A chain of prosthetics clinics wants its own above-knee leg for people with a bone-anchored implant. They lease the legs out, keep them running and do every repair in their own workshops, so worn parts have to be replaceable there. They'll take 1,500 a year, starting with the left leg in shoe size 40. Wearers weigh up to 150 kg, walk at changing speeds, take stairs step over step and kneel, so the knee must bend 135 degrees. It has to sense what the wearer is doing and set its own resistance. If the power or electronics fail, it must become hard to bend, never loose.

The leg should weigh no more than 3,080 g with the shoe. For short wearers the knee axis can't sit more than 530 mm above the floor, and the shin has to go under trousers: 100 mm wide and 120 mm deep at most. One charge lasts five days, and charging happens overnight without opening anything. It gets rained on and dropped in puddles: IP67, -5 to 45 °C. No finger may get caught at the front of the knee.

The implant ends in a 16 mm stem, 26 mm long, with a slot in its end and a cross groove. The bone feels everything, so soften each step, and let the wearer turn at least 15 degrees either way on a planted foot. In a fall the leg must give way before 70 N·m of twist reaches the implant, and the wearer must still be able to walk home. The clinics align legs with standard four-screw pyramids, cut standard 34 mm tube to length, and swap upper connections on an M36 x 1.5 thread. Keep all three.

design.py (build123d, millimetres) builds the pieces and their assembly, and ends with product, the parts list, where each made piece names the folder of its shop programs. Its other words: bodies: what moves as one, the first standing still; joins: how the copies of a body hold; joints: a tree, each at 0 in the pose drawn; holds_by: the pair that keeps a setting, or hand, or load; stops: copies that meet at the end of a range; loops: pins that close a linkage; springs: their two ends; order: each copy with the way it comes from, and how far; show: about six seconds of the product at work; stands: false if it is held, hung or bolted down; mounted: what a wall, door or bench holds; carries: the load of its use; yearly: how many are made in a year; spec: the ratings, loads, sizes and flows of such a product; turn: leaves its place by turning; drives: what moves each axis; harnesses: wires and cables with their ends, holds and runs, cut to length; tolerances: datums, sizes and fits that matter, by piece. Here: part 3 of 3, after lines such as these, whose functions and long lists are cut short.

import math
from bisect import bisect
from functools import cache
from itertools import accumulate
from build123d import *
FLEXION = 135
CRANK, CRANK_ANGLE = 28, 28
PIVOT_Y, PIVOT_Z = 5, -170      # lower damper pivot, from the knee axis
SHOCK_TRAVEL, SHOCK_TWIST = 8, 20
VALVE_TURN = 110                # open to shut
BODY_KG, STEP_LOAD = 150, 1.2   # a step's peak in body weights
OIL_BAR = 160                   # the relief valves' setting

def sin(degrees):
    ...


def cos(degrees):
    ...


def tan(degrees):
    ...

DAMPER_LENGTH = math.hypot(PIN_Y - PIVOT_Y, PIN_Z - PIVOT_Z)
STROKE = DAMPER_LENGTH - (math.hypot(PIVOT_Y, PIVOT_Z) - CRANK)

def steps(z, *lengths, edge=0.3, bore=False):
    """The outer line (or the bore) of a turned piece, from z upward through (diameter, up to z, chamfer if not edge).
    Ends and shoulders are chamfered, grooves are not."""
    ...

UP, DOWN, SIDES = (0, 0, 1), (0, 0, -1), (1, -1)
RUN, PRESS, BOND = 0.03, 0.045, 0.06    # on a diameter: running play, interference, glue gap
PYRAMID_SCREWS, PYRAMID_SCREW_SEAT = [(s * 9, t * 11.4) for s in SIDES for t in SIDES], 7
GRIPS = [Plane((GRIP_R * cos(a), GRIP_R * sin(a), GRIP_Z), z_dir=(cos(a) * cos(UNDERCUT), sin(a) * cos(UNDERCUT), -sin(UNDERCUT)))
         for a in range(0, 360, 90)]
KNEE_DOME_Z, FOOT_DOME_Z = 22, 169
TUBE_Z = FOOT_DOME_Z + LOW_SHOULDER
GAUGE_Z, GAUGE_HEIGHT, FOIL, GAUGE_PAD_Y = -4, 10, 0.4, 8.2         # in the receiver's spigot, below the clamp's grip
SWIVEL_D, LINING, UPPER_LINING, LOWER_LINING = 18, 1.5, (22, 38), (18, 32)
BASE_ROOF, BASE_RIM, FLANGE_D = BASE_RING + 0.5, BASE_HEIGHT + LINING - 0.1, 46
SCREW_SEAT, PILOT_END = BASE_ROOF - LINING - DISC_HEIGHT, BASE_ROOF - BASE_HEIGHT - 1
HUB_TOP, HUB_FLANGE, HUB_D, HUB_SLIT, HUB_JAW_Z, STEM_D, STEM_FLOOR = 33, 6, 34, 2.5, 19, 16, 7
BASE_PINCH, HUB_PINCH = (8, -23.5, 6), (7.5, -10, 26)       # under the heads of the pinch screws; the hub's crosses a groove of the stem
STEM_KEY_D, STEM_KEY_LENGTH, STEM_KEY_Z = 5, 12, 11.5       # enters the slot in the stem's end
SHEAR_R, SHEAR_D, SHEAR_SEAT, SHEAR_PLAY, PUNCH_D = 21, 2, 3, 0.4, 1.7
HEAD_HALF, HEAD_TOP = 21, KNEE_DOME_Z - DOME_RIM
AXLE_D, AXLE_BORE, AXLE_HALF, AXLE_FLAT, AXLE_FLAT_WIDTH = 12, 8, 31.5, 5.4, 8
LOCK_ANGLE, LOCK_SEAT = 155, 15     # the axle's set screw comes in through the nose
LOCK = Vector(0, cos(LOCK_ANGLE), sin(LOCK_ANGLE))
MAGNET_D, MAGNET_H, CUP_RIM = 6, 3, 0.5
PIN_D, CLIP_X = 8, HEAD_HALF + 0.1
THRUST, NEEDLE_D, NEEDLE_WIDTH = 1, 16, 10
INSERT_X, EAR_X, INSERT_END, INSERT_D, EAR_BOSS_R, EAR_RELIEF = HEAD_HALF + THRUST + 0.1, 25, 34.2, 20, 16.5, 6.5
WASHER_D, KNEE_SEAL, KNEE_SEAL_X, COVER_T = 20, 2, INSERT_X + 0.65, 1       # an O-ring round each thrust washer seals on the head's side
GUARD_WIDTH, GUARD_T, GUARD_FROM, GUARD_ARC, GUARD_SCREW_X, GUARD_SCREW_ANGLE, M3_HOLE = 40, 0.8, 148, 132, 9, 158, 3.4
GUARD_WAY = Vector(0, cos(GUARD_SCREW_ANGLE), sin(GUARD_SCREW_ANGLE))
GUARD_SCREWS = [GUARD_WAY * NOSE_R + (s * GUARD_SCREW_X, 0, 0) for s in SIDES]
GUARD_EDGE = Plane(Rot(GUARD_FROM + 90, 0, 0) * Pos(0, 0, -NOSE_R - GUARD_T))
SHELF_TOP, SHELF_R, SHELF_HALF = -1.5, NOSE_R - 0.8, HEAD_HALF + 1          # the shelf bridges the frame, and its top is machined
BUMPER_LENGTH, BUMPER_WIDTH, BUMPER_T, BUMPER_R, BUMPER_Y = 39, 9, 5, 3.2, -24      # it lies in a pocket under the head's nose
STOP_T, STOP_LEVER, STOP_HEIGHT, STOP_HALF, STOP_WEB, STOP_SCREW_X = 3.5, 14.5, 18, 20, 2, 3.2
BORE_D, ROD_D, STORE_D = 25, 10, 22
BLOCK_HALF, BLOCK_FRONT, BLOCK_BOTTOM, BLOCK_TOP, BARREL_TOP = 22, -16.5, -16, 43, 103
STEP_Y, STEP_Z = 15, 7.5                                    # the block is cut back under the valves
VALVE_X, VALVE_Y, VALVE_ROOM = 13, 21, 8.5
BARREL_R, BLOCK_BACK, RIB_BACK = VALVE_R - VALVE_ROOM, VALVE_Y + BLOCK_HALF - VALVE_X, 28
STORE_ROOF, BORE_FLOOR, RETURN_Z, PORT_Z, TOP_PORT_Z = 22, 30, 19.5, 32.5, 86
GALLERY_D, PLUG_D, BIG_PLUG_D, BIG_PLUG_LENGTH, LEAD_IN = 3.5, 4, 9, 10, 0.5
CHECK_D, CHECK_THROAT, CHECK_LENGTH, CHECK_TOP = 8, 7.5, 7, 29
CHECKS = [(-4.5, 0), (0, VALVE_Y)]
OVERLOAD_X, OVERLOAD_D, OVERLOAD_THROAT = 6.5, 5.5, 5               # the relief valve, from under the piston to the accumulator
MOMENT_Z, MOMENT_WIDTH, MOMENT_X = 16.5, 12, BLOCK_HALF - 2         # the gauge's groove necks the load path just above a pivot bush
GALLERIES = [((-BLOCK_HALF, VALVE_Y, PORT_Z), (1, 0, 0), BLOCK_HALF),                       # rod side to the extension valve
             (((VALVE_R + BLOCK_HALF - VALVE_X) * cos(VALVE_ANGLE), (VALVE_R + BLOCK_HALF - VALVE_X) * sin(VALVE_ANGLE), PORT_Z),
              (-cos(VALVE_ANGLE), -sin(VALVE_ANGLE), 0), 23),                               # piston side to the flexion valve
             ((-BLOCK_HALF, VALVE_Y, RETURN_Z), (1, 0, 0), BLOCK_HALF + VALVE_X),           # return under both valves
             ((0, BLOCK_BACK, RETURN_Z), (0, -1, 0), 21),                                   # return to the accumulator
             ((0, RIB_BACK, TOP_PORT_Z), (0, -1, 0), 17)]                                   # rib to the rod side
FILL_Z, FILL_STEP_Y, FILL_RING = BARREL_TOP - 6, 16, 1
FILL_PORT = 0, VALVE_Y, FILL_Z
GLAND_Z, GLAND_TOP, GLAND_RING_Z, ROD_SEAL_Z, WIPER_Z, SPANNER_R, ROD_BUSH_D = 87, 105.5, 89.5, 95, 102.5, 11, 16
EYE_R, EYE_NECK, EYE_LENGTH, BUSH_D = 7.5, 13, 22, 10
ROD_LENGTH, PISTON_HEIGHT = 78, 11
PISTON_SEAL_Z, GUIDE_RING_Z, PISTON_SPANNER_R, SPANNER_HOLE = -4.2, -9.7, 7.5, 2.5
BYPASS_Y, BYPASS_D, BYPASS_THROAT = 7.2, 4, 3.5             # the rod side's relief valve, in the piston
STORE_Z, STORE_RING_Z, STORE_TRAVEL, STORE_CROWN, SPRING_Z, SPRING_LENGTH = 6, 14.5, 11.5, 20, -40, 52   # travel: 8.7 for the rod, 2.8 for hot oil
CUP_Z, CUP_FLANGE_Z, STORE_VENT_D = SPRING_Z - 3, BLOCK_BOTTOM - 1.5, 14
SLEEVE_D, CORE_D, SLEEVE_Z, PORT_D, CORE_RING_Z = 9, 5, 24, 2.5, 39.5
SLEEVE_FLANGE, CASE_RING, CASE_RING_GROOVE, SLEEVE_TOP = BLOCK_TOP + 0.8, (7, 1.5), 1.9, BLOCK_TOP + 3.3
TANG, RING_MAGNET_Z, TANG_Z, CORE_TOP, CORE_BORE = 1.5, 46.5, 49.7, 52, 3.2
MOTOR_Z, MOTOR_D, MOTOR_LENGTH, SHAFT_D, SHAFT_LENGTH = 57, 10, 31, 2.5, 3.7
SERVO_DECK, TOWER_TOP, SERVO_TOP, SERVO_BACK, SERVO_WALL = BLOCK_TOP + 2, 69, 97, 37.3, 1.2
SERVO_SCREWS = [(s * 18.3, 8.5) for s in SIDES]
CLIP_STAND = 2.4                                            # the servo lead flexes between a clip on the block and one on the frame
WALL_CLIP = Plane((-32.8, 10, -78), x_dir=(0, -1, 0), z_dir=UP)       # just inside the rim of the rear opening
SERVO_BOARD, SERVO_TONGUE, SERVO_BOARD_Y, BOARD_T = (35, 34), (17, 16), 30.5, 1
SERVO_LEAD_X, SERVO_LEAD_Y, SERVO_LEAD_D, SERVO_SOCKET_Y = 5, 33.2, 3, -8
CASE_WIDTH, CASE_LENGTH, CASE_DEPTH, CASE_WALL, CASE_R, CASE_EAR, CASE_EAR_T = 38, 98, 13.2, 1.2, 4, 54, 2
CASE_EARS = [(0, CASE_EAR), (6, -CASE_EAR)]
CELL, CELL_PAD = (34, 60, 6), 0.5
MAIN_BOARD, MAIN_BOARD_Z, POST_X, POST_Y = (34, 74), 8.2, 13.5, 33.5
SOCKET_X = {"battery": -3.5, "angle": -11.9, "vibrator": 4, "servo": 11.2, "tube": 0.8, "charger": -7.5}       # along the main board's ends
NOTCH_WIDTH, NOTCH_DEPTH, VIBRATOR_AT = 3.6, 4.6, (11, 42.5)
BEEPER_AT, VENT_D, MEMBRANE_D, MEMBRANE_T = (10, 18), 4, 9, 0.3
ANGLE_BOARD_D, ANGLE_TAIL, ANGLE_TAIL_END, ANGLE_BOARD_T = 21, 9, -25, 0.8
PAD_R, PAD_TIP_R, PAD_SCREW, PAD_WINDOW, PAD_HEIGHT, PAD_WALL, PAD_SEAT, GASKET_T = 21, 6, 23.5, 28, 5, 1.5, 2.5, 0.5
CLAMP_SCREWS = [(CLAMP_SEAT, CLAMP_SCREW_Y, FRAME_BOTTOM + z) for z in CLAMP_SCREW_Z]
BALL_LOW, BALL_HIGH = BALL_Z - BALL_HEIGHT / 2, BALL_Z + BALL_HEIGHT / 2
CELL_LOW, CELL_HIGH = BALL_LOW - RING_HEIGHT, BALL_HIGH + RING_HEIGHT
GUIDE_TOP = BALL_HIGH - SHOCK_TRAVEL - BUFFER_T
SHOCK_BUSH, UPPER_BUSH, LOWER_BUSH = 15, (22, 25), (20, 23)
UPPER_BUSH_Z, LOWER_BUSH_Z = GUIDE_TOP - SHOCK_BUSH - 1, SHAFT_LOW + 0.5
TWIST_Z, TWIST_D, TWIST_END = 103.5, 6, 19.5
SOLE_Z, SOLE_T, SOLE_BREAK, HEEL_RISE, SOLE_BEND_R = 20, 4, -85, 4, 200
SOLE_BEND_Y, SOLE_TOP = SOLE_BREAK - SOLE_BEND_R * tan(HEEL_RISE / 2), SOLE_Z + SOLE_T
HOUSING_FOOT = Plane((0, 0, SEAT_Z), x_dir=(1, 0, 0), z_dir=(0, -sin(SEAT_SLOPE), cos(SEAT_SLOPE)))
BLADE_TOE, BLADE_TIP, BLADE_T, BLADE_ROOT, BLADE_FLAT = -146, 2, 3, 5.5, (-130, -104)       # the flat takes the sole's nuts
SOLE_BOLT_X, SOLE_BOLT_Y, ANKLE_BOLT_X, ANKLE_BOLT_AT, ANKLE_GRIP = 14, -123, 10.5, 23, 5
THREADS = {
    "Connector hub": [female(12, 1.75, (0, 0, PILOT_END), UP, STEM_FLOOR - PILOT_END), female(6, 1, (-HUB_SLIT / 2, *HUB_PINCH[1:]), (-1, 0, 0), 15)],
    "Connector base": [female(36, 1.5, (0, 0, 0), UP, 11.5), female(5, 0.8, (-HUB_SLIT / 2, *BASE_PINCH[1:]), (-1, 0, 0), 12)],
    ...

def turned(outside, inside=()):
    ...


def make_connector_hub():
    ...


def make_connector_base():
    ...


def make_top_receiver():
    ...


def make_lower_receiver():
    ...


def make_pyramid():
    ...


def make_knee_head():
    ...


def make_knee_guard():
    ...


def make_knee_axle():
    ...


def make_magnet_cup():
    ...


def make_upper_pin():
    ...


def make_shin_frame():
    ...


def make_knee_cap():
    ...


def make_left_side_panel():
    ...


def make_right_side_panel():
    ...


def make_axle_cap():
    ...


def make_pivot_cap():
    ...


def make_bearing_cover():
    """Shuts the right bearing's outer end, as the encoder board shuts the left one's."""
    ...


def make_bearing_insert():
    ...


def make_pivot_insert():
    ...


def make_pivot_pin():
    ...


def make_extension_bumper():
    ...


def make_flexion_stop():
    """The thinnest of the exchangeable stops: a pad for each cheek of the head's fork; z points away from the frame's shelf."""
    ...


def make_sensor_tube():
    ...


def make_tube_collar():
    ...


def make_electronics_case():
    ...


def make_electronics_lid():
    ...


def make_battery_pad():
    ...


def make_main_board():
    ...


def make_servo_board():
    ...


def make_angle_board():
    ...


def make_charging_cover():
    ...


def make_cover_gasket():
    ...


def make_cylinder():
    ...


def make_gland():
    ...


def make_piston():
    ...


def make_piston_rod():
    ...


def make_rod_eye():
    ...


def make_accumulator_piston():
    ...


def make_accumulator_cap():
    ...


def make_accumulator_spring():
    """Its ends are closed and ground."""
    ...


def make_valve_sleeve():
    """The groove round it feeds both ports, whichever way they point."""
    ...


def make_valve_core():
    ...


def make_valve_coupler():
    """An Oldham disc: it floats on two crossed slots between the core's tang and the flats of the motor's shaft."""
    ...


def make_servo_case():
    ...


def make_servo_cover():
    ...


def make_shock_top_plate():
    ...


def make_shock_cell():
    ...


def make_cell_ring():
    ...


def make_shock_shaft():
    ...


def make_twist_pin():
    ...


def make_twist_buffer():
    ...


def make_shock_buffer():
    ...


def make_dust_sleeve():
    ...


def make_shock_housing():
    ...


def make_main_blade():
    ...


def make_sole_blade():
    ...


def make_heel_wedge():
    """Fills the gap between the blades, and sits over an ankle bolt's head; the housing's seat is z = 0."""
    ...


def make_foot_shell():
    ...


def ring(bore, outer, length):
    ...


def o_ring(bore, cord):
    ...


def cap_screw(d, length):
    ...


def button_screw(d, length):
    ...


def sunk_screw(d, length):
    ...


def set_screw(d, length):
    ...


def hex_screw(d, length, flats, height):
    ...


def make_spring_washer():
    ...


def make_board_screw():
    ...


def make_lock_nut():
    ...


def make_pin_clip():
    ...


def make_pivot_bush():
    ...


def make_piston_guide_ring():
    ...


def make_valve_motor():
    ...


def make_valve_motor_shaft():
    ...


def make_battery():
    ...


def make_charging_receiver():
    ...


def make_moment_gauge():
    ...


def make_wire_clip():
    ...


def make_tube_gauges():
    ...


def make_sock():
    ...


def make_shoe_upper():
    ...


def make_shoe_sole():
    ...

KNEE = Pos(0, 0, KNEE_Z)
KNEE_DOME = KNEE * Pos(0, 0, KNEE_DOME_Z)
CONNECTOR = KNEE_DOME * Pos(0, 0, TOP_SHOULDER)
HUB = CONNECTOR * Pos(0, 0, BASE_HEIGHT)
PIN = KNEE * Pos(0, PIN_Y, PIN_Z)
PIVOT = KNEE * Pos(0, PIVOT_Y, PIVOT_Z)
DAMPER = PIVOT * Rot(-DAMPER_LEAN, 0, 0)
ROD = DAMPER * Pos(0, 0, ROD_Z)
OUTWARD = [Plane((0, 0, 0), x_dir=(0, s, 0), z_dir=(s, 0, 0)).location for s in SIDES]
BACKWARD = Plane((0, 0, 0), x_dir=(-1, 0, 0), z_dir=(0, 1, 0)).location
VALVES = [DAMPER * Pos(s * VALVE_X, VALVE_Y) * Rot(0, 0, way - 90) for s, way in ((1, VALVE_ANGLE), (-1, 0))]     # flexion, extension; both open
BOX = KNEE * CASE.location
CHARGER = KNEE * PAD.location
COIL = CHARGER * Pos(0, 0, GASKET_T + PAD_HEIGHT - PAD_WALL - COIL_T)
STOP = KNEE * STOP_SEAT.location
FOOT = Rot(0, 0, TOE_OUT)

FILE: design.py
TUBE_AT = FOOT * Pos(0, 0, TUBE_Z)
SOLE_BOLTS = [FOOT * Pos(s * SOLE_BOLT_X, SOLE_BOLT_Y, SOLE_Z) for s in SIDES]
MOMENT_GAUGE = DAMPER * Pos(MOMENT_X, 0, MOMENT_Z) * Rot(0, 0, -90)
ANKLE = FOOT * HOUSING_FOOT.location
WIRE_CLIPS = [DAMPER * Pos(-BLOCK_HALF - CLIP_STAND, 3, 36) * Rot(0, 0, 90), KNEE * WALL_CLIP.location]


def up(z):
    return Pos(0, 0, z)


if __name__ == "__main__":
    insert, axle_cap, pivot_cap = make_bearing_insert(), make_axle_cap(), make_pivot_cap()
    pivot_insert, pivot_pin, pivot_bush = make_pivot_insert(), make_pivot_pin(), make_pivot_bush()
    sleeve, core, coupler, cell_ring, wedge = make_valve_sleeve(), make_valve_core(), make_valve_coupler(), make_cell_ring(), make_heel_wedge()
    m5, long_m5, m3 = cap_screw(5, 16), cap_screw(5, 20), button_screw(3, 8)
    assembly = Compound(children=[
        HUB * make_connector_hub(),  # Connector hub-1
        CONNECTOR * make_connector_base(),  # Connector base-1
        CONNECTOR * up(SCREW_SEAT) * Rot(180, 0, 0) * hex_screw(12, 16, 18, 7.5),  # Connector screw-1
        CONNECTOR * up(SCREW_SEAT) * make_spring_washer(),  # Connector spring washer-1
        HUB * ring(*UPPER_LINING, LINING),  # Upper swivel washer-1
        CONNECTOR * up(BASE_ROOF - LINING) * ring(*LOWER_LINING, LINING),  # Lower swivel washer-1
        *[CONNECTOR * Pos(s * SHEAR_R, 0, BASE_RIM - SHEAR_SEAT) * turned(steps(0, (SHEAR_D, 2 * SHEAR_SEAT), edge=0.2)) for s in SIDES],  # Shear pin
        CONNECTOR * Pos(BASE_PINCH) * OUTWARD[0] * long_m5,  # Pinch screw-1
        HUB * Pos(HUB_PINCH) * OUTWARD[0] * cap_screw(6, 20),  # Stem screw-1
        HUB * Pos(0, HUB_D / 2, STEM_KEY_Z) * Rot(90, 0, 0) * turned(steps(0, (STEM_KEY_D, STEM_KEY_LENGTH), edge=0.5)),  # Stem key-1
        KNEE_DOME * make_top_receiver(),  # Top receiver-1
        *[KNEE_DOME * grip.location * up(14) * set_screw(8, 14) for grip in GRIPS],  # Upper alignment screw
        KNEE_DOME * make_pyramid(),  # Pyramid-1
        *[KNEE * Pos(x, y, PYRAMID_SCREW_SEAT) * Rot(180, 0, 0) * m5 for x, y in PYRAMID_SCREWS],  # Pyramid screw
        KNEE * make_knee_head(),  # Knee head-1
        KNEE * Pos(0, BUMPER_Y, BUMPER_T + SHELF_TOP) * Rot(180, 0, 0) * make_extension_bumper(),  # Extension bumper-1
        KNEE * GUARD_EDGE.location * make_knee_guard(),  # Knee guard-1
        *[KNEE * Plane(place, z_dir=GUARD_WAY).location * up(GUARD_T) * m3 for place in GUARD_SCREWS],  # Guard screw
        KNEE * OUTWARD[0] * Rot(0, 0, LOCK_ANGLE - 90) * make_knee_axle(),  # Knee axle-1
        KNEE * Plane((0, 0, 0), z_dir=LOCK).location * up(AXLE_FLAT + 8) * set_screw(5, 8),  # Axle set screw-1
        KNEE * OUTWARD[0] * up(AXLE_HALF) * make_magnet_cup(),  # Magnet cup-1
        KNEE * OUTWARD[0] * up(AXLE_HALF + CUP_RIM - MAGNET_H) * ring(0, MAGNET_D, MAGNET_H),  # Knee encoder magnet-1
        PIN * OUTWARD[0] * make_upper_pin(),  # Upper pin-1
        *[PIN * side * up(CLIP_X + 0.05) * Rot(0, 0, -90) * make_pin_clip() for side in OUTWARD],  # Pin clip

        KNEE * make_shin_frame(),  # Shin frame-1
        KNEE * make_knee_cap(),  # Knee cap-1
        KNEE * make_left_side_panel(),  # Left side panel-1
        KNEE * make_right_side_panel(),  # Right side panel-1
        *[KNEE * side * axle_cap for side in OUTWARD],  # Axle cap
        *[KNEE * side * insert for side in OUTWARD],  # Bearing insert
        *[KNEE * side * up(INSERT_X + 0.2) * ring(AXLE_D, NEEDLE_D, NEEDLE_WIDTH) for side in OUTWARD],  # Needle bearing
        *[KNEE * side * up(HEAD_HALF + 0.05) * ring(AXLE_D + 0.2, WASHER_D, THRUST) for side in OUTWARD],  # Thrust washer
        *[KNEE * side * up((HEAD_HALF + KNEE_SEAL_X) / 2) * o_ring(WASHER_D, KNEE_SEAL) for side in OUTWARD],  # Knee O-ring
        KNEE * OUTWARD[1] * up(INSERT_END) * make_bearing_cover(),  # Bearing cover-1
        STOP * make_flexion_stop(),  # Flexion stop-1
        *[STOP * Pos(s * STOP_SCREW_X, 0, STOP_WEB) * m3 for s in SIDES],  # Stop screw
        *[PIVOT * side * pivot_insert for side in OUTWARD],  # Pivot insert
        *[PIVOT * side * pivot_pin for side in OUTWARD],  # Pivot pin
        *[PIVOT * side * pivot_cap for side in OUTWARD],  # Pivot cap
        KNEE * OUTWARD[1] * up(-INSERT_END - ANGLE_BOARD_T) * make_angle_board(),  # Knee encoder board-1
        BOX * make_electronics_case(),  # Electronics case-1
        BOX * up(CASE_DEPTH) * make_electronics_lid(),  # Electronics lid-1
        BOX * Pos(*BEEPER_AT, CASE_DEPTH - MEMBRANE_T) * ring(0, MEMBRANE_D, MEMBRANE_T),  # Vent membrane-1
        BOX * up(CASE_WALL) * make_battery_pad(),  # Battery pad-1
        BOX * up(CASE_WALL + CELL_PAD) * make_battery(),  # Battery-1
        BOX * Pos(*VIBRATOR_AT, CASE_WALL) * ring(0, 8, 2.7),  # Vibrator-1
        BOX * up(MAIN_BOARD_Z) * make_main_board(),  # Main board-1
        *[BOX * Pos(s * POST_X, s * POST_Y, MAIN_BOARD_Z + BOARD_T) * make_board_screw() for s in SIDES],  # Board screw
        *[BOX * Pos(x, y, CASE_DEPTH) * m3 for x, y in CASE_EARS],  # Case screw
        CHARGER * make_cover_gasket(),  # Cover gasket-1
        CHARGER * up(GASKET_T) * make_charging_cover(),  # Charging cover-1
        COIL * make_charging_receiver(),  # Charging receiver-1
        *[CHARGER * Pos(0, s * PAD_SCREW, GASKET_T + PAD_SEAT) * m3 for s in SIDES],  # Cover screw
        *[KNEE * Pos(seat) * OUTWARD[0] * long_m5 for seat in CLAMP_SCREWS],  # Clamp screw
        TUBE_AT * make_sensor_tube(),  # Sensor tube-1
        TUBE_AT * up(GAUGE_Z) * make_tube_gauges(),  # Tube strain gauges-1
        TUBE_AT * make_tube_collar(),  # Tube collar-1
        FOOT * up(FOOT_DOME_Z) * make_lower_receiver(),  # Lower receiver-1
        *[FOOT * up(FOOT_DOME_Z) * grip.location * up(18) * set_screw(8, 18) for grip in GRIPS],  # Lower alignment screw

        DAMPER * make_cylinder(),  # Cylinder-1
        *[DAMPER * side * up(BLOCK_HALF) * pivot_bush for side in OUTWARD],  # Pivot bush
        *[DAMPER * Plane(mouth, z_dir=way).location * ring(0, PLUG_D + PRESS, PLUG_D) for mouth, way, _ in GALLERIES],  # Gallery plug
        DAMPER * Pos(0, VALVE_Y, STEP_Z) * ring(0, BIG_PLUG_D + PRESS, BIG_PLUG_LENGTH),  # Column plug-1
        DAMPER * Pos(FILL_PORT) * ring(5.2, 8.9, FILL_RING),  # Fill sealing ring-1
        DAMPER * Pos(FILL_PORT) * up(FILL_RING) * button_screw(5, 8),  # Fill screw-1
        *[DAMPER * Pos(x, y, CHECK_TOP - CHECK_LENGTH) * ring(0, CHECK_D + PRESS, CHECK_LENGTH) for x, y in CHECKS],  # Check valve
        DAMPER * Pos(OVERLOAD_X, 0, CHECK_TOP - CHECK_LENGTH) * ring(0, OVERLOAD_D + PRESS, CHECK_LENGTH),  # Relief valve-1
        DAMPER * make_gland(),  # Gland-1
        DAMPER * up(GLAND_RING_Z) * o_ring(23, 1.5),  # Gland O-ring-1
        DAMPER * up(GLAND_Z) * ring(ROD_D, ROD_BUSH_D + PRESS, ROD_SEAL_Z - GLAND_Z),  # Rod bush-1
        DAMPER * up(ROD_SEAL_Z + 0.2) * ring(ROD_D - 0.4, 15.4, 3.6),  # Rod seal-1
        DAMPER * up(WIPER_Z) * ring(ROD_D - 0.2, 16.2, 3),  # Rod wiper-1
        ROD * make_piston_rod(),  # Piston rod-1
        ROD * make_piston(),  # Piston-1
        ROD * Pos(0, BYPASS_Y, -PISTON_HEIGHT) * ring(0, BYPASS_D + PRESS, CHECK_LENGTH),  # Piston relief valve-1
        ROD * up(PISTON_SEAL_Z + 0.1) * ring(19.7, BORE_D + 0.3, 2),  # Piston seal-1
        ROD * up(GUIDE_RING_Z + 0.1) * make_piston_guide_ring(),  # Piston guide ring-1
        DAMPER * up(DAMPER_LENGTH) * make_rod_eye(),  # Rod eye-1
        PIN * OUTWARD[0] * up(-6) * ring(PIN_D, BUSH_D + PRESS, 12),  # Eye bush-1
        DAMPER * make_accumulator_piston(),  # Accumulator piston-1
        DAMPER * up(STORE_RING_Z) * o_ring(18, 2),  # Accumulator O-ring-1
        DAMPER * up(SPRING_Z) * make_accumulator_spring(),  # Accumulator spring-1
        DAMPER * make_accumulator_cap(),  # Accumulator cap-1
        DAMPER * up(CUP_Z - MEMBRANE_T) * ring(0, STORE_VENT_D, MEMBRANE_T),  # Accumulator vent-1
        *[valve * sleeve for valve in VALVES],  # Valve sleeve
        *[valve * up(SLEEVE_FLANGE + CASE_RING_GROOVE / 2) * o_ring(*CASE_RING) for valve in VALVES],  # Servo O-ring
        *[valve * core for valve in VALVES],  # Valve core
        *[valve * up(CORE_RING_Z) * o_ring(3.2, 1) for valve in VALVES],  # Valve O-ring
        *[valve * coupler for valve in VALVES],  # Valve coupler
        *[valve * up(RING_MAGNET_Z) * ring(4, 8, 3) for valve in VALVES],  # Valve encoder magnet
        *[valve * up(MOTOR_Z) * make_valve_motor() for valve in VALVES],  # Valve motor
        *[valve * up(MOTOR_Z) * make_valve_motor_shaft() for valve in VALVES],  # Valve motor shaft
        DAMPER * make_servo_case(),  # Servo case-1
        DAMPER * Pos(0, SERVO_BOARD_Y, SERVO_DECK + SERVO_BOARD[1] / 2) * BACKWARD * make_servo_board(),  # Servo board-1
        DAMPER * make_servo_cover(),  # Servo cover-1
        *[DAMPER * Pos(x, y, SERVO_DECK) * cap_screw(2.5, 6) for x, y in SERVO_SCREWS],  # Servo screw
        MOMENT_GAUGE * make_moment_gauge(),  # Knee moment gauge-1
        *[place * make_wire_clip() for place in WIRE_CLIPS],  # Wire clip

        FOOT * make_shock_top_plate(),  # Shock top plate-1
        FOOT * make_shock_shaft(),  # Shock shaft-1
        FOOT * up(TWIST_Z) * OUTWARD[0] * make_twist_pin(),  # Twist pin-1
        *[FOOT * up(TWIST_Z) * side * make_twist_buffer() for side in OUTWARD],  # Twist buffer
        FOOT * make_shock_cell(),  # Shock cell-1
        *[FOOT * up(z) * cell_ring for z in (BALL_HIGH, CELL_LOW)],  # Cell ring
        FOOT * make_shock_housing(),  # Shock housing-1
        FOOT * up(UPPER_BUSH_Z) * ring(UPPER_BUSH[0], UPPER_BUSH[1] + PRESS, SHOCK_BUSH),  # Upper shock bush-1
        FOOT * up(LOWER_BUSH_Z) * ring(LOWER_BUSH[0], LOWER_BUSH[1] + PRESS, SHOCK_BUSH),  # Lower shock bush-1
        FOOT * up(GUIDE_TOP) * make_shock_buffer(),  # Shock buffer-1
        FOOT * make_dust_sleeve(),  # Dust sleeve-1
        ANKLE * make_main_blade(),  # Main blade-1
        *[ANKLE * Pos(s * ANKLE_BOLT_X, ANKLE_BOLT_AT, -ANKLE_GRIP) * Rot(180, 0, 0) * button_screw(8, 20) for s in SIDES],  # Ankle bolt
        FOOT * Pos(0, SOLE_BEND_Y, SOLE_Z) * make_sole_blade(),  # Sole blade-1
        *[bolt * Rot(180, 0, 0) * sunk_screw(5, 16) for bolt in SOLE_BOLTS],  # Sole bolt
        *[bolt * up(SOLE_T + BLADE_T) * ring(5.3, 10, 1) for bolt in SOLE_BOLTS],  # Sole washer
        *[bolt * up(SOLE_T + BLADE_T + 1) * make_lock_nut() for bolt in SOLE_BOLTS],  # Sole nut
        *[ANKLE * Pos(s * ANKLE_BOLT_X, 0) * wedge for s in SIDES],  # Heel wedge
        FOOT * make_foot_shell(),  # Foot shell-1
        FOOT * make_sock(),  # Sock-1
        FOOT * make_shoe_upper(),  # Shoe upper-1
        FOOT * make_shoe_sole(),  # Shoe sole-1
    ])


# ================================================================ wiring
def at(place, *point):
    return list((place * Pos(*point)).position)


def way(place, *direction):
    return list((place * Pos(*direction)).position - place.position)


LEFT, RIGHT, FRONT, BACK = (1, 0, 0), (-1, 0, 0), (0, -1, 0), (0, 1, 0)     # the wearer's
LEAD_Z = MAIN_BOARD_Z + BOARD_T + 1.4       # of the wires in the main board's plugs
SERVO_PAIR, TUBE_PAIR = (-24, -4, -48), (0, 0, -260)
# Plugs outside the two cases are sealed in shrink sleeves or potted, which isn't drawn
MOTOR_AMPS = 0.8        # at a valve motor's peak torque; the supply has two contacts and wires a pole
SERVO_BUS = [*2 * [("VBAT", "red", MOTOR_AMPS)], ("CMD", "yellow", 0.01), ("REPLY", "green", 0.01), *2 * [("GND", "black", MOTOR_AMPS)]]
TUBE_BUS = [(net, colour, 0.01) for net, colour in
            (("EXC", "red"), ("MOMENT_P", "green"), ("MOMENT_N", "white"), ("LOAD_P", "blue"), ("LOAD_N", "yellow"), ("GND", "black"))]


def socket(board, ref):
    return {"board": f"{board} board-1", "ref": ref}


def lead(on, place, point, out, row, by="lead"):
    return {"on": on, "by": by, "at": at(place, *point), "out": way(place, *out), "row": way(place, *row)}


def in_line(bus, point, out, row, mate, after):
    return {"by": f"PicoBlade {len(bus)}", "at": at(KNEE, *point), "out": out, "row": row, "mates": f"{mate}.b", "body": "shin", "after": after}


def held(by, on, place, point, along, **more):
    return {"by": by, "on": f"{on}-1", "at": at(place, *point), "along": way(place, *along), **more}


def on_wall(point, along):
    return held("glue", "Shin frame", KNEE, point, along, after="Case screw-1")


def clipped(k, **more):
    return {"by": f"Wire clip-{k}", "at": at(WIRE_CLIPS[k - 1]), "along": way(WIRE_CLIPS[k - 1], *UP), **more}


def case_notch(name, end):
    return held("glue", "Electronics case", BOX, (SOCKET_X[name], end * (CASE_LENGTH - CASE_WALL) / 2, LEAD_Z), BACK)


def deck_notch(side):
    return held("glue", "Servo case", DAMPER, (side * SERVO_LEAD_X, SERVO_LEAD_Y, BLOCK_TOP + 1), UP)


def harness(name, after, a, b, nets, route, **holds):
    """Wires from end a to end b, pin to pin."""
    return {"name": name, "after": after, "ends": {"a": a, "b": b}, "holds": holds, "runs": [["a", *route, "b"]],
            "wires": [[net, f"a.{k}", f"b.{k}", f"AWG30 silicone {colour}", amps] for k, (net, colour, amps) in enumerate(nets, 1)]}


# Rails: VBAT, 3.7 V, 1.8 A peak behind a 2 A fuse, from the battery; +5V, 0.3 A, from the charging receiver to the charger;
#        +3V3, 0.15 A, from a regulator on the main board; +2V8, 0.02 A, from one on the servo board, which holds it while both motors start;
#        EXC and SENSE, these two switched on to gauges and valve encoders for 2 ms in every 10, which leaves a mean draw of 12 mA.
# Valve motors (0.4 A rated, 0.8 A peak): a 1.8 A DRV8837 bridge each on the servo board, by the motor leads; fed and commanded over the servo pigtail and lead.
# Valve encoders (two-axis, zeroed on the flow bench) and oil thermistor: on the servo board. Knee moment gauge: its amplifier on the servo board, by the gauge lead.
# Knee encoder: the main board's I2C bus, by the encoder lead. Tube gauges: the main board's converter, by the tube pigtail and lead.
# Vibrator: a transistor on the main board. Gyroscope, accelerometer and beeper: on the main board.
# A prosthesis has no brake, fan or stop button: on a fault the valves park at high flexion damping, if need be from the servo board's capacitor.
HARNESSES = [
    harness("Battery lead", "Board screw-1", socket("Main", "J1"),
            lead("Battery-1", BOX, (SOCKET_X["battery"], CELL[1] / 2, CASE_WALL + CELL_PAD + 2), BACK, RIGHT),
            [*2 * [("BAT", "red", 0.9)], ("NTC", "white", 0.01), *2 * [("GND", "black", 0.9)]], [23, at(BOX, SOCKET_X["battery"], 44, 7)]),
    harness("Vibrator lead", "Board screw-1", socket("Main", "J4"), lead("Vibrator-1", BOX * Pos(*VIBRATOR_AT), (-4, 0, 2.8), RIGHT, BACK),
            [("+3V3", "red", 0.07), ("VIB", "blue", 0.07)], [19, at(BOX, 3, 44.5, 9), at(BOX, 1.5, 44, 4)]),
    harness("Encoder lead", "Board screw-1", socket("Main", "J3"), {**socket("Knee encoder", "J1"), "after": "Knee encoder board-1"},
            [("+3V3", "red", 0.01), ("SDA", "blue", 0.01), ("SCL", "yellow", 0.01), ("GND", "black", 0.01)], [10, "notch", 36, "wall", 39],
            notch=case_notch("angle", 1), wall=on_wall((28.5, -21.5, -51), (0.4, 0.8, 0.45))),
    harness("Charger lead", "Board screw-1", socket("Main", "J2"), lead("Charging receiver-1", COIL, (0, 0, -4), DOWN, LEFT, "JST SH 2"),
            [("+5V", "red", 0.3), ("GND", "black", 0.3)], [10, "notch", 45, "wall", 110, at(KNEE, 18, 18, -222), at(KNEE, 6, 29, -212), at(KNEE, 1, 34, -186)],
            notch=case_notch("charger", -1), wall=on_wall((27, -11, -203), (0.3, 0.9, -0.3))),
    harness("Servo pigtail", "Board screw-1", socket("Main", "J5"), in_line(SERVO_BUS, SERVO_PAIR, FRONT, LEFT, "Servo lead", "Pivot pin-2"),
            SERVO_BUS, [10, "notch", 36, at(BOX, 17, -58, 10), "low", 60.5, "high", 60, at(KNEE, -23, -26, -58)], notch=case_notch("servo", -1),
            **{name: held("glue", "Electronics case", BOX, (CASE_WIDTH / 2 + 1.4, y, 9), BACK) for name, y in (("low", -35), ("high", 25))}),
    harness("Servo lead", "Servo screw-1", socket("Servo", "J1"), in_line(SERVO_BUS, SERVO_PAIR, BACK, LEFT, "Servo pigtail", "Pivot pin-2"),
            SERVO_BUS, [7.7, "deck", 44, at(DAMPER, -12, 33, 28), "block", 24, "clip", 64, at(KNEE, -30, 0, -106), "wall", 42, at(KNEE, -28, 17, -56)],
            deck=deck_notch(-1), block=held("glue", "Cylinder", DAMPER, (-BLOCK_HALF - 1.4, 17, 25), FRONT), clip=clipped(1),
            wall=clipped(2, after="Pivot pin-2")),
    harness("Gauge lead", "Servo screw-1", socket("Servo", "J2"), lead("Knee moment gauge-1", MOMENT_GAUGE, (-6, 1, 0), RIGHT, UP),
            [("SENSE", "red", 0.01), ("KNEE_P", "green", 0.01), ("KNEE_N", "white", 0.01), ("GND", "black", 0.01)],
            [7.7, "deck", 26, "block", 35, at(DAMPER, 22, 27, 19)],
            deck=deck_notch(1), block=held("glue", "Cylinder", DAMPER, (11, BLOCK_BACK + 1.2, 22), (1, 0, -0.7))),
    *(harness(f"{name} motor lead", f"Valve motor-{k}", socket("Servo", ref),
              lead(f"Valve motor-{k}", DAMPER, (s * VALVE_X, VALVE_Y, MOTOR_Z + MOTOR_LENGTH), UP, LEFT),
              [(f"{net}_A", "red", MOTOR_AMPS), (f"{net}_B", "black", MOTOR_AMPS)], [26, at(DAMPER, s * VALVE_X, 27, 93)])
      for k, s, name, net, ref in ((1, 1, "Flexion", "FLEX", "J3"), (2, -1, "Extension", "EXT", "J4"))),
    # Each stands 35 mm out of the frame or the tube, where they are plugged and sleeved; then they fold into the tube
    harness("Tube pigtail", "Board screw-1", socket("Main", "J6"), in_line(TUBE_BUS, TUBE_PAIR, DOWN, LEFT, "Tube lead", "@tube"), TUBE_BUS,
            [10, "notch", 44, "wall", 112, *(at(KNEE, *p) for p in ((6, -7, -223), (7, 7, -240), (2, 10, -266), (0, 5, -274)))],
            notch=case_notch("tube", -1), wall=on_wall((2.5, -26.5, -212), (0.7, 0.2, -0.7))),
    harness("Tube lead", "Tube strain gauges-1", lead("Tube strain gauges-1", TUBE_AT, (0, -GAUGE_PAD_Y, GAUGE_Z + GAUGE_HEIGHT), UP, LEFT),
            in_line(TUBE_BUS, TUBE_PAIR, UP, LEFT, "Tube pigtail", "@tube"), TUBE_BUS, [90, at(KNEE, -3, -10, -240), at(KNEE, -4, -5, -229)]),
]


# ================================================================ the product
TITANIUM, STRONG_TITANIUM, HARD_ALLOY, ALLOY = "titanium grade 2", "titanium grade 5", "aluminium 7075-T6", "aluminium 6061-T6"
HARDENED, STAINLESS = "stainless steel 420", "stainless steel 303"
MADE = {
    "Connector hub": (TITANIUM, "titanium"), "Connector base": (HARD_ALLOY, "aluminium"), "Top receiver": (STRONG_TITANIUM, "titanium"),
    "Lower receiver": (STRONG_TITANIUM, "titanium"), "Pyramid": (STRONG_TITANIUM, "titanium"), "Knee head": (HARD_ALLOY, "grey anodised aluminium"),
    "Knee axle": ("bearing steel 100Cr6", "chrome"), "Magnet cup": (ALLOY, "aluminium"), "Upper pin": (HARDENED, "steel"),
    "Shin frame": ("aluminium A356", "#544630 paint"), "Knee cap": ("TPU", "#161616 plastic"), "Knee guard": ("stainless spring steel 301", "stainless steel"),
    "Axle cap": ("TPU", "#3a3835 plastic"), "Pivot cap": ("TPU", "#161616 plastic"),
    "Bearing insert": (HARD_ALLOY, "aluminium"), "Bearing cover": ("rubber NBR", "black rubber"),
    "Pivot insert": (HARD_ALLOY, "aluminium"), "Pivot pin": (HARDENED, "steel"),
    "Extension bumper": ("TPU", "black plastic"), "Flexion stop": ("TPU", "black plastic"),      # both 95 Shore A
    "Electronics case": ("PC-ABS V0", "black plastic"), "Electronics lid": ("PC-ABS V0", "black plastic"), "Battery pad": ("foam", "grey foam"),
    "Main board": ("FR4", "green plastic"), "Servo board": ("FR4", "green plastic"), "Knee encoder board": ("FR4", "green plastic"),
    "Charging cover": ("ASA", "#242424 plastic"), "Cover gasket": ("silicone", "black rubber"),
    "Sensor tube": (HARD_ALLOY, "aluminium"), "Tube collar": ("rubber EPDM", "black rubber"),
    "Cylinder": (HARD_ALLOY, "grey anodised aluminium"), "Gland": (HARD_ALLOY, "aluminium"), "Piston": (HARD_ALLOY, "aluminium"),
    "Piston rod": (HARDENED, "steel"), "Rod eye": (HARD_ALLOY, "grey anodised aluminium"), "Accumulator piston": (ALLOY, "aluminium"),
    "Accumulator cap": (ALLOY, "aluminium"), "Accumulator spring": ("stainless spring steel 301", "steel"),
    "Valve sleeve": (HARDENED, "steel"), "Valve core": (HARDENED, "steel"), "Valve coupler": (STAINLESS, "steel"),
    "Servo case": ("PBT-GF30", "black plastic"), "Servo cover": ("PBT-GF30", "black plastic"),
    "Shock top plate": (HARD_ALLOY, "black anodised aluminium"), "Shock shaft": (STRONG_TITANIUM, "titanium"), "Twist pin": (HARDENED, "steel"),
    "Shock buffer": ("rubber NBR", "black rubber"), "Dust sleeve": ("rubber EPDM", "black rubber"),
    "Twist buffer": ("rubber NBR", "black rubber"),     # 90 Shore A
    "Shock cell": ("rubber CR", "#1e1e1e rubber"),
    "Cell ring": (ALLOY, "aluminium"), "Shock housing": (HARD_ALLOY, "black anodised aluminium"),
    "Main blade": ("alloy steel 42CrMo4", "black paint"), "Sole blade": (HARD_ALLOY, "black anodised aluminium"),
    "Heel wedge": ("rubber NR", "#2a5fae rubber"),      # 70 Shore A: it gives 5 mm under the heel strike
    "Foot shell": ("TPU", "#d29a6c plastic"), "Left side panel": ("TPU", "#292724 plastic"), "Right side panel": ("TPU", "#292724 plastic"),
}
GEARMOTOR = "coreless DC gear motor 10 mm, 3 V 0.8 W, planetary 64:1, 0.04 N m at 0.4 A, 0.8 A stalled, 200 rpm, suppressed, shaft with two flats"
BOUGHT = {      # name: what is ordered, material, finish, grams
    "Needle bearing": ("drawn-cup needle bearing HK1210, 12 x 16 x 10, rust-proofed and greased", "bearing steel 100Cr6", "steel", 4.6),
    "Thrust washer": ("polymer thrust washer 12 x 20 x 1", "acetal (POM)", "dark grey plastic", 0.3),
    "Upper swivel washer": ("PTFE-lined thrust washer 22 x 38 x 1.5", "phosphor bronze", "bronze", 8.5),
    "Lower swivel washer": ("PTFE-lined thrust washer 18 x 32 x 1.5", "phosphor bronze", "bronze", 6.2),
    "Connector spring washer": ("conical spring washer DIN 6796 13 x 29 x 3", "stainless spring steel 301", "steel", 12.3),
    "Shear pin": ("brass parallel pin 2 x 6", "brass C360", "brass", 0.16),
    "Knee encoder magnet": ("diametric NdFeB disc magnet 6 x 3", "steel", "nickel", 0.6),
    "Pivot bush": ("PTFE-lined flange bush 10 x 12 x 7.5", "phosphor bronze", "bronze", 3.2),
    "Eye bush": ("PTFE-lined bush 8 x 10 x 12", "phosphor bronze", "bronze", 2.6),
    "Rod bush": ("sintered bronze bush 10 x 16 x 8", "sintered bronze", "bronze", 6.6),
    "Upper shock bush": ("PTFE-lined bush 22 x 25 x 15", "phosphor bronze", "bronze", 13),

    "Lower shock bush": ("PTFE-lined bush 20 x 23 x 15", "phosphor bronze", "bronze", 12),
    "Gallery plug": ("expander sealing plug 4 x 4, 350 bar", STAINLESS, "steel", 0.4),
    "Column plug": ("expander sealing plug 9 x 10, 350 bar", STAINLESS, "steel", 4),
    "Fill sealing ring": ("soft aluminium sealing ring DIN 7603 A 5 x 9 x 1", "aluminium", "aluminium", 0.1),
    "Check valve": ("press-in cartridge check valve 8 x 7, opens upward at 0.07 bar, 8 l/min, 280 bar", STAINLESS, "steel", 1.8),
    "Relief valve": (f"press-in cartridge relief valve 5.5 x 7, opens downward at {OIL_BAR} bar", STAINLESS, "steel", 0.9),
    "Piston relief valve": (f"press-in cartridge relief valve 4 x 7, opens downward at {OIL_BAR} bar", STAINLESS, "steel", 0.5),
    "Rod seal": ("polyurethane rod seal 10 x 15 x 3.6", "TPU", "blue rubber", 0.4),
    "Rod wiper": ("press-in wiper 10 x 16 x 3", "rubber NBR", "black rubber", 0.6),
    "Piston seal": ("double-acting piston seal 25 x 20.1 x 2.2", "TPU", "blue rubber", 0.5),
    "Piston guide ring": ("split PTFE guide band 25 x 22 x 4", "PTFE", "brown plastic", 1),
    "Valve encoder magnet": ("diametric NdFeB ring magnet 8 x 4 x 3", "steel", "nickel", 0.85),
    "Valve motor": (GEARMOTOR, "steel", "steel", 13), "Valve motor shaft": (GEARMOTOR, "steel", "steel", 0.3),
    "Battery": ("lithium-ion battery 3.7 V 1.5 Ah, 6 x 34 x 60, with 3 A protection circuit and thermistor", "aluminium", "blue plastic", 27),
    "Vibrator": ("coin vibration motor 8 x 2.7, 3 V 0.2 W", "steel", "steel", 0.8),
    "Charging receiver": ("potted inductive charging receiver 32 x 3, coil, ferrite, rectifier and holding magnet, 5 V 0.6 A", "copper", "copper", 9),
    "Tube strain gauges": ("strain gauge foil, two full bridges of 1 kohm (ankle moment, axial load), with leads", "PET", "orange plastic", 1.2),
    "Knee moment gauge": ("encapsulated strain gauge, full bridge of 1 kohm, with leads", "PET", "orange plastic", 0.3),
    "Vent membrane": ("self-adhesive waterproof acoustic vent 9 x 0.3", "fabric", "white fabric", 0.02),
    "Accumulator vent": ("self-adhesive waterproof ePTFE vent membrane 14 x 0.3, IP67", "fabric", "white fabric", 0.05),
    "Wire clip": ("self-adhesive nylon wire clip for a 2.4 mm bundle", "PA6", "white plastic", 0.1),
    "Sock": ("knitted polyethylene fibre foot sock", "fabric", "#0e0e0e fabric", 18),
    "Shoe upper": ("slip-on walking shoe, left, size 40", "fabric", "#94807a fabric", 55),
    "Shoe sole": ("slip-on walking shoe, left, size 40", "foam", "#c4b9a0 foam", 120),
}
STANDARD = {    # every thread in metal but the stem screw's is locked with compound; a dry patch where the screw passes through plastic
    "Stem screw": "ISO4762 M6x20", "Stem key": "ISO2338 5x12", "Pinch screw": "ISO4762 M5x20", "Clamp screw": "ISO4762 M5x20",
    "Connector screw": "ISO4017 M12x16",        # A4-80, at 45 N m
    "Upper alignment screw": "ISO4026 M8x14", "Lower alignment screw": "ISO4026 M8x18", "Axle set screw": "ISO4026 M5x8",
    "Pyramid screw": "ISO4762 M5x16", "Pin clip": "DIN6799 6", "Stop screw": "ISO7380 M3x8", "Guard screw": "ISO7380 M3x8",
    "Case screw": "ISO7380 M3x8", "Cover screw": "ISO7380 M3x8", "Board screw": "TAPPING 2.2x6.5", "Servo screw": "ISO4762 M2.5x6",
    "Gland O-ring": "ORING 23x1.5", "Accumulator O-ring": "ORING 18x2", "Valve O-ring": "ORING 3.2x1", "Knee O-ring": "ORING 20x2",
    "Servo O-ring": "ORING 7x1.5",
    "Ankle bolt": "ISO7380 M8x20", "Sole bolt": "ISO10642 M5x16", "Sole washer": "ISO7089 M5", "Sole nut": "ISO7040 M5", "Fill screw": "ISO7380 M5x8",
}
PIECES = {**{name: {"folder": name.lower().replace(" ", "_"), "material": material, "finish": finish} for name, (material, finish) in MADE.items()},
          **{name: dict(zip(("bought", "material", "finish", "grams"), row)) for name, row in BOUGHT.items()},
          **{name: {"bought": standard} for name, standard in STANDARD.items()}}
for name, standard in STANDARD.items():
    if standard.startswith(("ISO", "DIN", "TAPPING")):
        PIECES[name].update(material="stainless steel 316", finish="stainless steel")
    elif standard.startswith("ORING"):
        PIECES[name].update(material="rubber NBR")
for name, threads in THREADS.items():
    PIECES[name]["threads"] = threads
for name in ("Shoe upper", "Shoe sole"):
    PIECES[name]["prop"] = True
for name in ("Piston guide ring", "Knee guard"):
    PIECES[name]["flexible"] = True

ALONG_ROD, UNDER_ROD, OFF_CASE, OFF_PAD = way(DAMPER, *UP), way(DAMPER, *DOWN), way(BOX, *UP), way(CHARGER, *UP)
BOTH = (1, 2)


def copies(name, count=2):
    return [f"{name}-{k + 1}" for k in range(count)]


def put(what, side=None, travel=30):
    return {"put": [what] if isinstance(what, str) else what, **({"from": list(side), "travel": travel} if side else {})}


def from_sides(name, travel, sides=(LEFT, RIGHT)):
    return [put(f"{name}-{k}", side, travel) for k, side in zip(BOTH, sides)]


def group(name, *steps_):
    return {"group": name, "steps": list(steps_)}


def valve_parts(k):
    return [f"{name}-{k}" for name in ("Valve core", "Valve O-ring", "Valve coupler", "Valve encoder magnet", "Valve motor shaft")]


def stride(seconds, knee, flexion, extension, shock=0, twist=0):
    """A moment of the gait. The accumulator takes the oil that the rod displaces."""
    length = math.hypot(CRANK * cos(CRANK_ANGLE - knee) - PIVOT_Y, CRANK * sin(CRANK_ANGLE - knee) - PIVOT_Z)
    return {"move": {"knee": knee, "flexion valve": flexion, "extension valve": extension, "ankle.slide": shock, "ankle.turn": twist,
                     "accumulator": round((DAMPER_LENGTH - length) * (ROD_D / STORE_D) ** 2, 1)}, "seconds": seconds}


product = {
    "name": "Microprocessor-controlled above-knee prosthetic leg with hydraulic knee",
    "yearly": 1500,
    "pieces": PIECES,
    "bodies": {
        "thigh": ["Connector hub-1", "Knee head-1", "Extension bumper-1", "Knee guard-1"],
        "shin": [*(f"{name}-1" for name in (
            "Shin frame", "Knee cap", "Flexion stop", "Knee encoder board", "Bearing cover", "Electronics case", "Electronics lid",
            "Battery pad", "Battery", "Vibrator", "Main board", "Cover gasket", "Charging cover", "Charging receiver", "Sensor tube",
            "Tube strain gauges", "Tube collar", "Lower receiver", "Shock top plate", "Shock shaft", "Twist pin",
            "Shock cell", "Cell ring", "Vent membrane", "Left side panel", "Right side panel")),
            *(copy for name in ("Axle cap", "Bearing insert", "Needle bearing", "Knee O-ring", "Stop screw", "Pivot insert", "Pivot pin", "Pivot cap",
                                "Board screw", "Case screw", "Cover screw", "Clamp screw", "Twist buffer") for copy in copies(name)),
            *copies("Lower alignment screw", 4), "Wire clip-2"],
        "cylinder": [*(f"{name}-1" for name in (
            "Cylinder", "Column plug", "Gland", "Gland O-ring", "Rod bush", "Rod seal", "Rod wiper", "Accumulator cap", "Accumulator spring", "Accumulator vent",
            "Servo case", "Servo board", "Servo cover", "Knee moment gauge", "Wire clip", "Fill sealing ring", "Fill screw", "Relief valve")),
            *(copy for name in ("Pivot bush", "Check valve", "Valve sleeve", "Servo O-ring", "Valve motor", "Servo screw") for copy in copies(name)),
            *copies("Gallery plug", len(GALLERIES))],
        "rod": ["Piston rod-1", "Piston-1", "Piston relief valve-1", "Piston seal-1", "Piston guide ring-1", "Rod eye-1", "Eye bush-1"],
        "accumulator piston": ["Accumulator piston-1", "Accumulator O-ring-1"],
        "flexion core": valve_parts(1),
        "extension core": valve_parts(2),
        "foot": ["Shock housing-1", "Cell ring-2", "Main blade-1", "Sole blade-1", "Foot shell-1", "Sock-1", "Shoe upper-1", "Shoe sole-1",
                 "Upper shock bush-1", "Lower shock bush-1", "Shock buffer-1", "Dust sleeve-1",
                 *(copy for name in ("Ankle bolt", "Sole bolt", "Sole washer", "Sole nut", "Heel wedge") for copy in copies(name))],
    },
    "joins": [
        # Lid, servo cover, motors, the two small boards, battery with its pad, and extension bumper are bedded in silicone that peels off
        # for service; the other glue is for good
        *([f"{a}-{k}", f"{b}-1", how] for k in BOTH for a, b, how in (
            ("Bearing insert", "Shin frame", "press"), ("Pivot insert", "Shin frame", "press"), ("Axle cap", "Shin frame", "snap"),
            ("Pivot bush", "Cylinder", "press"), ("Check valve", "Cylinder", "press"), ("Valve sleeve", "Cylinder", "press"),
            ("Valve motor", "Servo case", "glue"), ("Heel wedge", "Sole blade", "glue"), ("Twist buffer", "Twist pin", "press"))),
        *([f"{a}-{k}", f"{b}-{k}", how] for k in BOTH for a, b, how in (
            ("Needle bearing", "Bearing insert", "press"), ("Pivot cap", "Pivot pin", "press"), ("Valve encoder magnet", "Valve core", "glue"))),
        *([f"{a}-1", f"{b}-1", how] for a, b, how in (
            ("Magnet cup", "Knee axle", "glue"), ("Knee encoder magnet", "Magnet cup", "glue"), ("Knee encoder board", "Bearing insert", "glue"),
            ("Battery pad", "Electronics case", "glue"), ("Battery", "Battery pad", "glue"), ("Vibrator", "Electronics case", "glue"),
            ("Electronics lid", "Electronics case", "glue"), ("Charging receiver", "Charging cover", "glue"), ("Piston relief valve", "Piston", "press"),
            ("Sensor tube", "Shin frame", "clamp"), ("Lower receiver", "Sensor tube", "glue"), ("Tube strain gauges", "Lower receiver", "glue"),
            ("Column plug", "Cylinder", "press"), ("Rod bush", "Gland", "press"), ("Rod wiper", "Gland", "press"), ("Eye bush", "Rod eye", "press"),
            ("Servo board", "Servo case", "glue"), ("Servo cover", "Servo case", "glue"), ("Knee moment gauge", "Cylinder", "glue"),
            ("Wire clip", "Cylinder", "glue"), ("Vent membrane", "Electronics lid", "glue"), ("Accumulator vent", "Accumulator cap", "glue"),
            ("Cell ring", "Shock cell", "press"),
            ("Left side panel", "Shin frame", "glue"), ("Right side panel", "Shin frame", "glue"), ("Knee cap", "Shin frame", "snap"),
            ("Extension bumper", "Knee head", "glue"), ("Stem key", "Connector hub", "press"), ("Relief valve", "Cylinder", "press"),
            ("Upper shock bush", "Shock housing", "press"), ("Lower shock bush", "Shock housing", "press"), ("Shock buffer", "Shock housing", "glue"),
            ("Shock top plate", "Shock shaft", "press"), ("Twist pin", "Shock shaft", "press"), ("Foot shell", "Sole blade", "snap"))),
        *([plug, "Cylinder-1", "press"] for plug in copies("Gallery plug", len(GALLERIES))),      # a ball spreads each plug's ribs into its hole
        ["Wire clip-2", "Shin frame-1", "glue"], ["Bearing cover-1", "Bearing insert-2", "glue"],
        ["Shock cell-1", "Shock shaft-1", "glue"],      # and its lower neck to the housing
    ],
    "joints": [
        # The hip swings the knee and the damper brakes it; no motor drives it
        {"name": "knee", "type": "hinge", "on": "thigh", "moves": "shin", "at": at(KNEE), "axis": LEFT, "range": [0, FLEXION],
         "holds_by": ["Piston seal-1", "Cylinder-1"]},      # what holds it is the oil that the valves shut in
        {"name": "damper pivot", "type": "hinge", "on": "shin", "moves": "cylinder", "at": at(PIVOT), "axis": LEFT, "range": [-2, 12]},
        {"name": "damper stroke", "type": "slide", "on": "cylinder", "moves": "rod", "at": at(DAMPER, 0, 0, GLAND_Z), "axis": UNDER_ROD,
         "range": [0, math.ceil(STROKE)]},
        {"name": "accumulator", "type": "slide", "on": "cylinder", "moves": "accumulator piston", "at": at(DAMPER, 0, 0, STORE_RING_Z),
         "axis": UNDER_ROD, "range": [STORE_CROWN - STORE_ROOF, STORE_TRAVEL], "holds_by": "load"},
        *({"name": f"{name} valve", "type": "hinge", "on": "cylinder", "moves": f"{name} core", "at": at(valve, 0, 0, PORT_Z), "axis": ALONG_ROD,
           "range": [0, VALVE_TURN]} for name, valve in zip(("flexion", "extension"), VALVES)),
        # The shock unit; the blades' bending and the 7 degrees of alignment at each pyramid are not listed as joints
        {"name": "ankle", "type": "turn-slide", "on": "shin", "moves": "foot", "at": [0, 0, BALL_LOW], "axis": UP,
         "range": {"slide": [0, SHOCK_TRAVEL], "turn": [-SHOCK_TWIST, SHOCK_TWIST]}},
    ],
    "loops": [{"between": ["rod", "thigh"], "at": at(PIN), "axis": LEFT}],
    "stops": [{"joint": "knee", "at": 0, "between": ["Extension bumper-1", "Shin frame-1"]},
              {"joint": "knee", "at": FLEXION, "between": ["Knee head-1", "Flexion stop-1"]},
              {"joint": "accumulator", "at": STORE_TRAVEL, "between": ["Accumulator piston-1", "Accumulator cap-1"]},
              {"joint": "accumulator", "at": STORE_CROWN - STORE_ROOF, "between": ["Accumulator piston-1", "Cylinder-1"]},
              {"joint": "ankle.slide", "at": 0, "between": ["Twist buffer-1", "Shock housing-1"]},
              {"joint": "ankle.slide", "at": SHOCK_TRAVEL, "between": ["Shock shaft-1", "Shock buffer-1"]},
              *({"joint": "ankle.turn", "at": s * SHOCK_TWIST, "between": ["Twist buffer-1", "Shock housing-1"]} for s in SIDES)],
    "springs": [{"copy": "Accumulator spring-1", "from": ["cylinder", at(DAMPER, 0, 0, SPRING_Z)],
                 "to": ["accumulator piston", at(DAMPER, 0, 0, SPRING_Z + SPRING_LENGTH)]},
                {"copy": "Shock cell-1", "from": ["foot", [0, 0, CELL_LOW]], "to": ["shin", [0, 0, CELL_HIGH]]}],
    "drives": [{"joint": f"{name} valve", "by": [f"Valve motor-{k}", f"Valve motor shaft-{k}"], "rated": 0.04, "peak": 0.08, "speed": 1200}
               for k, name in zip(BOTH, ("flexion", "extension"))],
    "harnesses": HARNESSES,
    "order": [
        *(group(f"valve {k}", put(f"Valve core-{k}"), put(f"Valve O-ring-{k}", ALONG_ROD), put(f"Valve sleeve-{k}", ALONG_ROD),
                put(f"Servo O-ring-{k}", ALONG_ROD)) for k in BOTH),
        group("servo unit", put("Servo case-1"), put("Servo board-1", ALONG_ROD, 50)),
        group("gland", put("Gland-1"), put("Rod seal-1", UNDER_ROD), put("Rod bush-1", UNDER_ROD), put("Rod wiper-1", ALONG_ROD),
              put("Gland O-ring-1", UNDER_ROD)),
        group("piston", put("Piston-1"), put("Piston relief valve-1", UNDER_ROD), put("Piston seal-1", ALONG_ROD),
              put("Piston guide ring-1", UNDER_ROD)),
        group("rod", put("Rod eye-1"), put("Eye bush-1", LEFT), put("Piston rod-1", UNDER_ROD), put("@gland", UNDER_ROD, 45), put("@piston", UNDER_ROD)),
        group("damper", put("Cylinder-1"), put([*copies("Check valve"), "Relief valve-1"], UNDER_ROD, 50), put("Column plug-1", UNDER_ROD, 40),
              *(put(f"Gallery plug-{k + 1}", way(DAMPER, *-Vector(into))) for k, (_, into, _) in enumerate(GALLERIES)),
              *from_sides("Pivot bush", 20), *(put(f"@valve {k}", ALONG_ROD, 90) for k in BOTH), put(copies("Valve encoder magnet"), ALONG_ROD, 70),
              put("@rod", ALONG_ROD, 50),
              group("accumulator", put("Accumulator piston-1"), put("Accumulator O-ring-1", ALONG_ROD)), put("@accumulator", UNDER_ROD, 40),
              put("Fill sealing ring-1", ALONG_ROD), put("Fill screw-1", ALONG_ROD),
              put("Accumulator spring-1", UNDER_ROD, 40), put("Accumulator cap-1", UNDER_ROD, 50), put("Accumulator vent-1", UNDER_ROD),
              put("Knee moment gauge-1", LEFT), put("Wire clip-1", RIGHT),
              put(copies("Valve coupler"), ALONG_ROD, 70), put("@servo unit", ALONG_ROD, 160), put(copies("Servo screw"), ALONG_ROD, 70),
              *(put([f"Valve motor-{k}", f"Valve motor shaft-{k}"], ALONG_ROD, 70) for k in BOTH),      # each is turned until its shaft drops in
              put("Servo cover-1", ALONG_ROD, 160)),
        group("electronics", put("Electronics case-1"), put("Battery pad-1", OFF_CASE), put("Battery-1", OFF_CASE), put("Vibrator-1", OFF_CASE),
              put("Main board-1", OFF_CASE), put(copies("Board screw"), OFF_CASE),
              group("lid", put("Electronics lid-1"), put("Vent membrane-1", way(BOX, *DOWN))), put("@lid", OFF_CASE)),
        group("axle", put("Knee axle-1"), put("Magnet cup-1", LEFT), put("Knee encoder magnet-1", LEFT)),
        group("charging pad", put("Charging cover-1"), put("Charging receiver-1", way(CHARGER, *DOWN))),
        group("tube", put("Lower receiver-1"), put("Tube strain gauges-1", DOWN, 40), put("Sensor tube-1", UP, 40), put("Tube collar-1", UP, 70)),
        group("foot", put("Shock housing-1"), put("Lower shock bush-1", UP, 80), put("Upper shock bush-1", UP), put("Shock buffer-1", UP),
              group("cell", put("Shock cell-1"), put("Cell ring-1", UP), put("Cell ring-2", DOWN)), put("@cell", UP, 40),
              group("shock head", put("Shock shaft-1"), put("Shock top plate-1", DOWN, 100)), put("@shock head", UP, 100),
              put("Twist pin-1", way(FOOT, *LEFT), 50), *from_sides("Twist buffer", 15, (way(FOOT, *LEFT), way(FOOT, *RIGHT))),
              put("Dust sleeve-1", DOWN, 60), put("Main blade-1", DOWN), put(copies("Ankle bolt"), way(ANKLE, *DOWN)),
              put(copies("Heel wedge"), way(ANKLE, *DOWN)), put("Sole blade-1", DOWN), put(copies("Sole bolt"), DOWN),
              put(copies("Sole washer"), UP), put(copies("Sole nut"), UP),
              put("Sock-1", UP, 110), put("Foot shell-1", way(FOOT, 0, -1, -0.5), 220)),
        group("connector", put("Connector hub-1"), put("Stem key-1", BACK), put("Upper swivel washer-1", DOWN), put(copies("Shear pin"), DOWN),
              put("Connector base-1", DOWN), put("Lower swivel washer-1", DOWN), put("Connector spring washer-1", DOWN),
              put("Connector screw-1", DOWN, 40), put("Top receiver-1", DOWN), put(["Pinch screw-1", "Stem screw-1"], LEFT, 40)),

        put("Shin frame-1"), *from_sides("Bearing insert", 20, (RIGHT, LEFT)), *from_sides("Needle bearing", 20), *from_sides("Pivot insert", 20),
        put("Flexion stop-1", way(STOP, *UP), 50),
        put(copies("Stop screw"), way(STOP, *UP), 50), {"put": ["Wire clip-2"], "path": [[20, 0, 0], [0, 60, 0]]},
        {"put": ["@electronics"], "path": [way(BOX, 0, 0, 26), [0, 0, 210]]}, put(copies("Case screw"), OFF_CASE, 90),
        put("Knee encoder board-1", LEFT, 15),
        {"put": ["@damper"], "path": [way(DAMPER, 0, 0, 138), [0, 90, 60]]}, *from_sides("Pivot pin", 25),
        group("head", put("Knee head-1"), put("Pyramid-1", UP), put(copies("Pyramid screw", 4), DOWN, 40), put("Extension bumper-1", DOWN)),
        *from_sides("Knee O-ring", 10, (RIGHT, LEFT)), *from_sides("Thrust washer", 10, (RIGHT, LEFT)), put("@head", UP, 40), put("@axle", RIGHT, 75),
        put("Axle set screw-1", LOCK, 45), put("Upper pin-1", LEFT, 70), put(copies("Pin clip"), UP, 15), put("Bearing cover-1", RIGHT),
        {**put("Knee guard-1", UP), "turn": {"at": at(KNEE), "axis": LEFT, "angle": -100}}, put(copies("Guard screw"), GUARD_WAY),
        put("Left side panel-1", LEFT), put("Right side panel-1", RIGHT),
        put("Knee cap-1", (0, -0.3, 1), 130), *from_sides("Axle cap", 15), *from_sides("Pivot cap", 15),
        put("Cover gasket-1", OFF_PAD), put("@charging pad", OFF_PAD), put(copies("Cover screw"), OFF_PAD),
        put("@tube", DOWN, 70), put(copies("Clamp screw"), LEFT), put("@foot", DOWN),
        *(put(f"Lower alignment screw-{k + 1}", way(FOOT, *grip.z_dir)) for k, grip in enumerate(GRIPS)), put("@connector", UP),
        *(put(f"Upper alignment screw-{k + 1}", list(grip.z_dir)) for k, grip in enumerate(GRIPS)),
        put(["Shoe upper-1", "Shoe sole-1"], way(FOOT, 0, -1, -0.5), 220),
    ],
    "show": [stride(0.5, 4, 86, 10, 5, 10), stride(0.5, 17, 86, 55, 5.5, 0), stride(0.5, 0, 0, 55, 4, -12), stride(0.7, 65, 45, 0),
             stride(0.7, 4, VALVE_TURN, 50), stride(1.6, FLEXION, 80, 0), stride(1.5, 0, 0, 0)],
    "carries": [{"on": ["Sole blade-1"], "newtons": round(BODY_KG * 9.81), "way": UP}],
    "stands": False, "mounted": ["Connector hub-1"],        # clamped on the wearer's implant
    "spec": {"grams": 3080, "volts": 3.7, "watts": 0.045, "run_hours": 120, "ip": 67, "celsius": [-5, 45],
             "loads": [{"in": "Cylinder-1", "bar": OIL_BAR},       # and a step on the ball of the foot and on the heel
                       *({"on": "Sole blade-1", "newtons": round(STEP_LOAD * BODY_KG * 9.81), "way": UP, "at": at(FOOT, 0, y, z)}
                         for y, z in ((SOLE_BOLT_Y, SOLE_Z), (35, SOLE_Z + (35 - SOLE_BREAK) * tan(HEEL_RISE))))],
             "flows": [{"of": "oil", "bar": OIL_BAR, "in": at(valve, 0, -SLEEVE_D / 2 - 1, PORT_Z) if name == "flexion" else at(DAMPER, 0, VALVE_Y, PORT_Z),
                        "out": at(valve, 0, 0, RETURN_Z), "open": {f"{name} valve": 0}, "bore": PORT_D,
                        "shut": {"flexion valve": VALVE_TURN, "extension valve": VALVE_TURN}} for name, valve in zip(("flexion", "extension"), VALVES)]},
    "tolerances": {"together": [["Connector hub", "Connector base"]]},
}
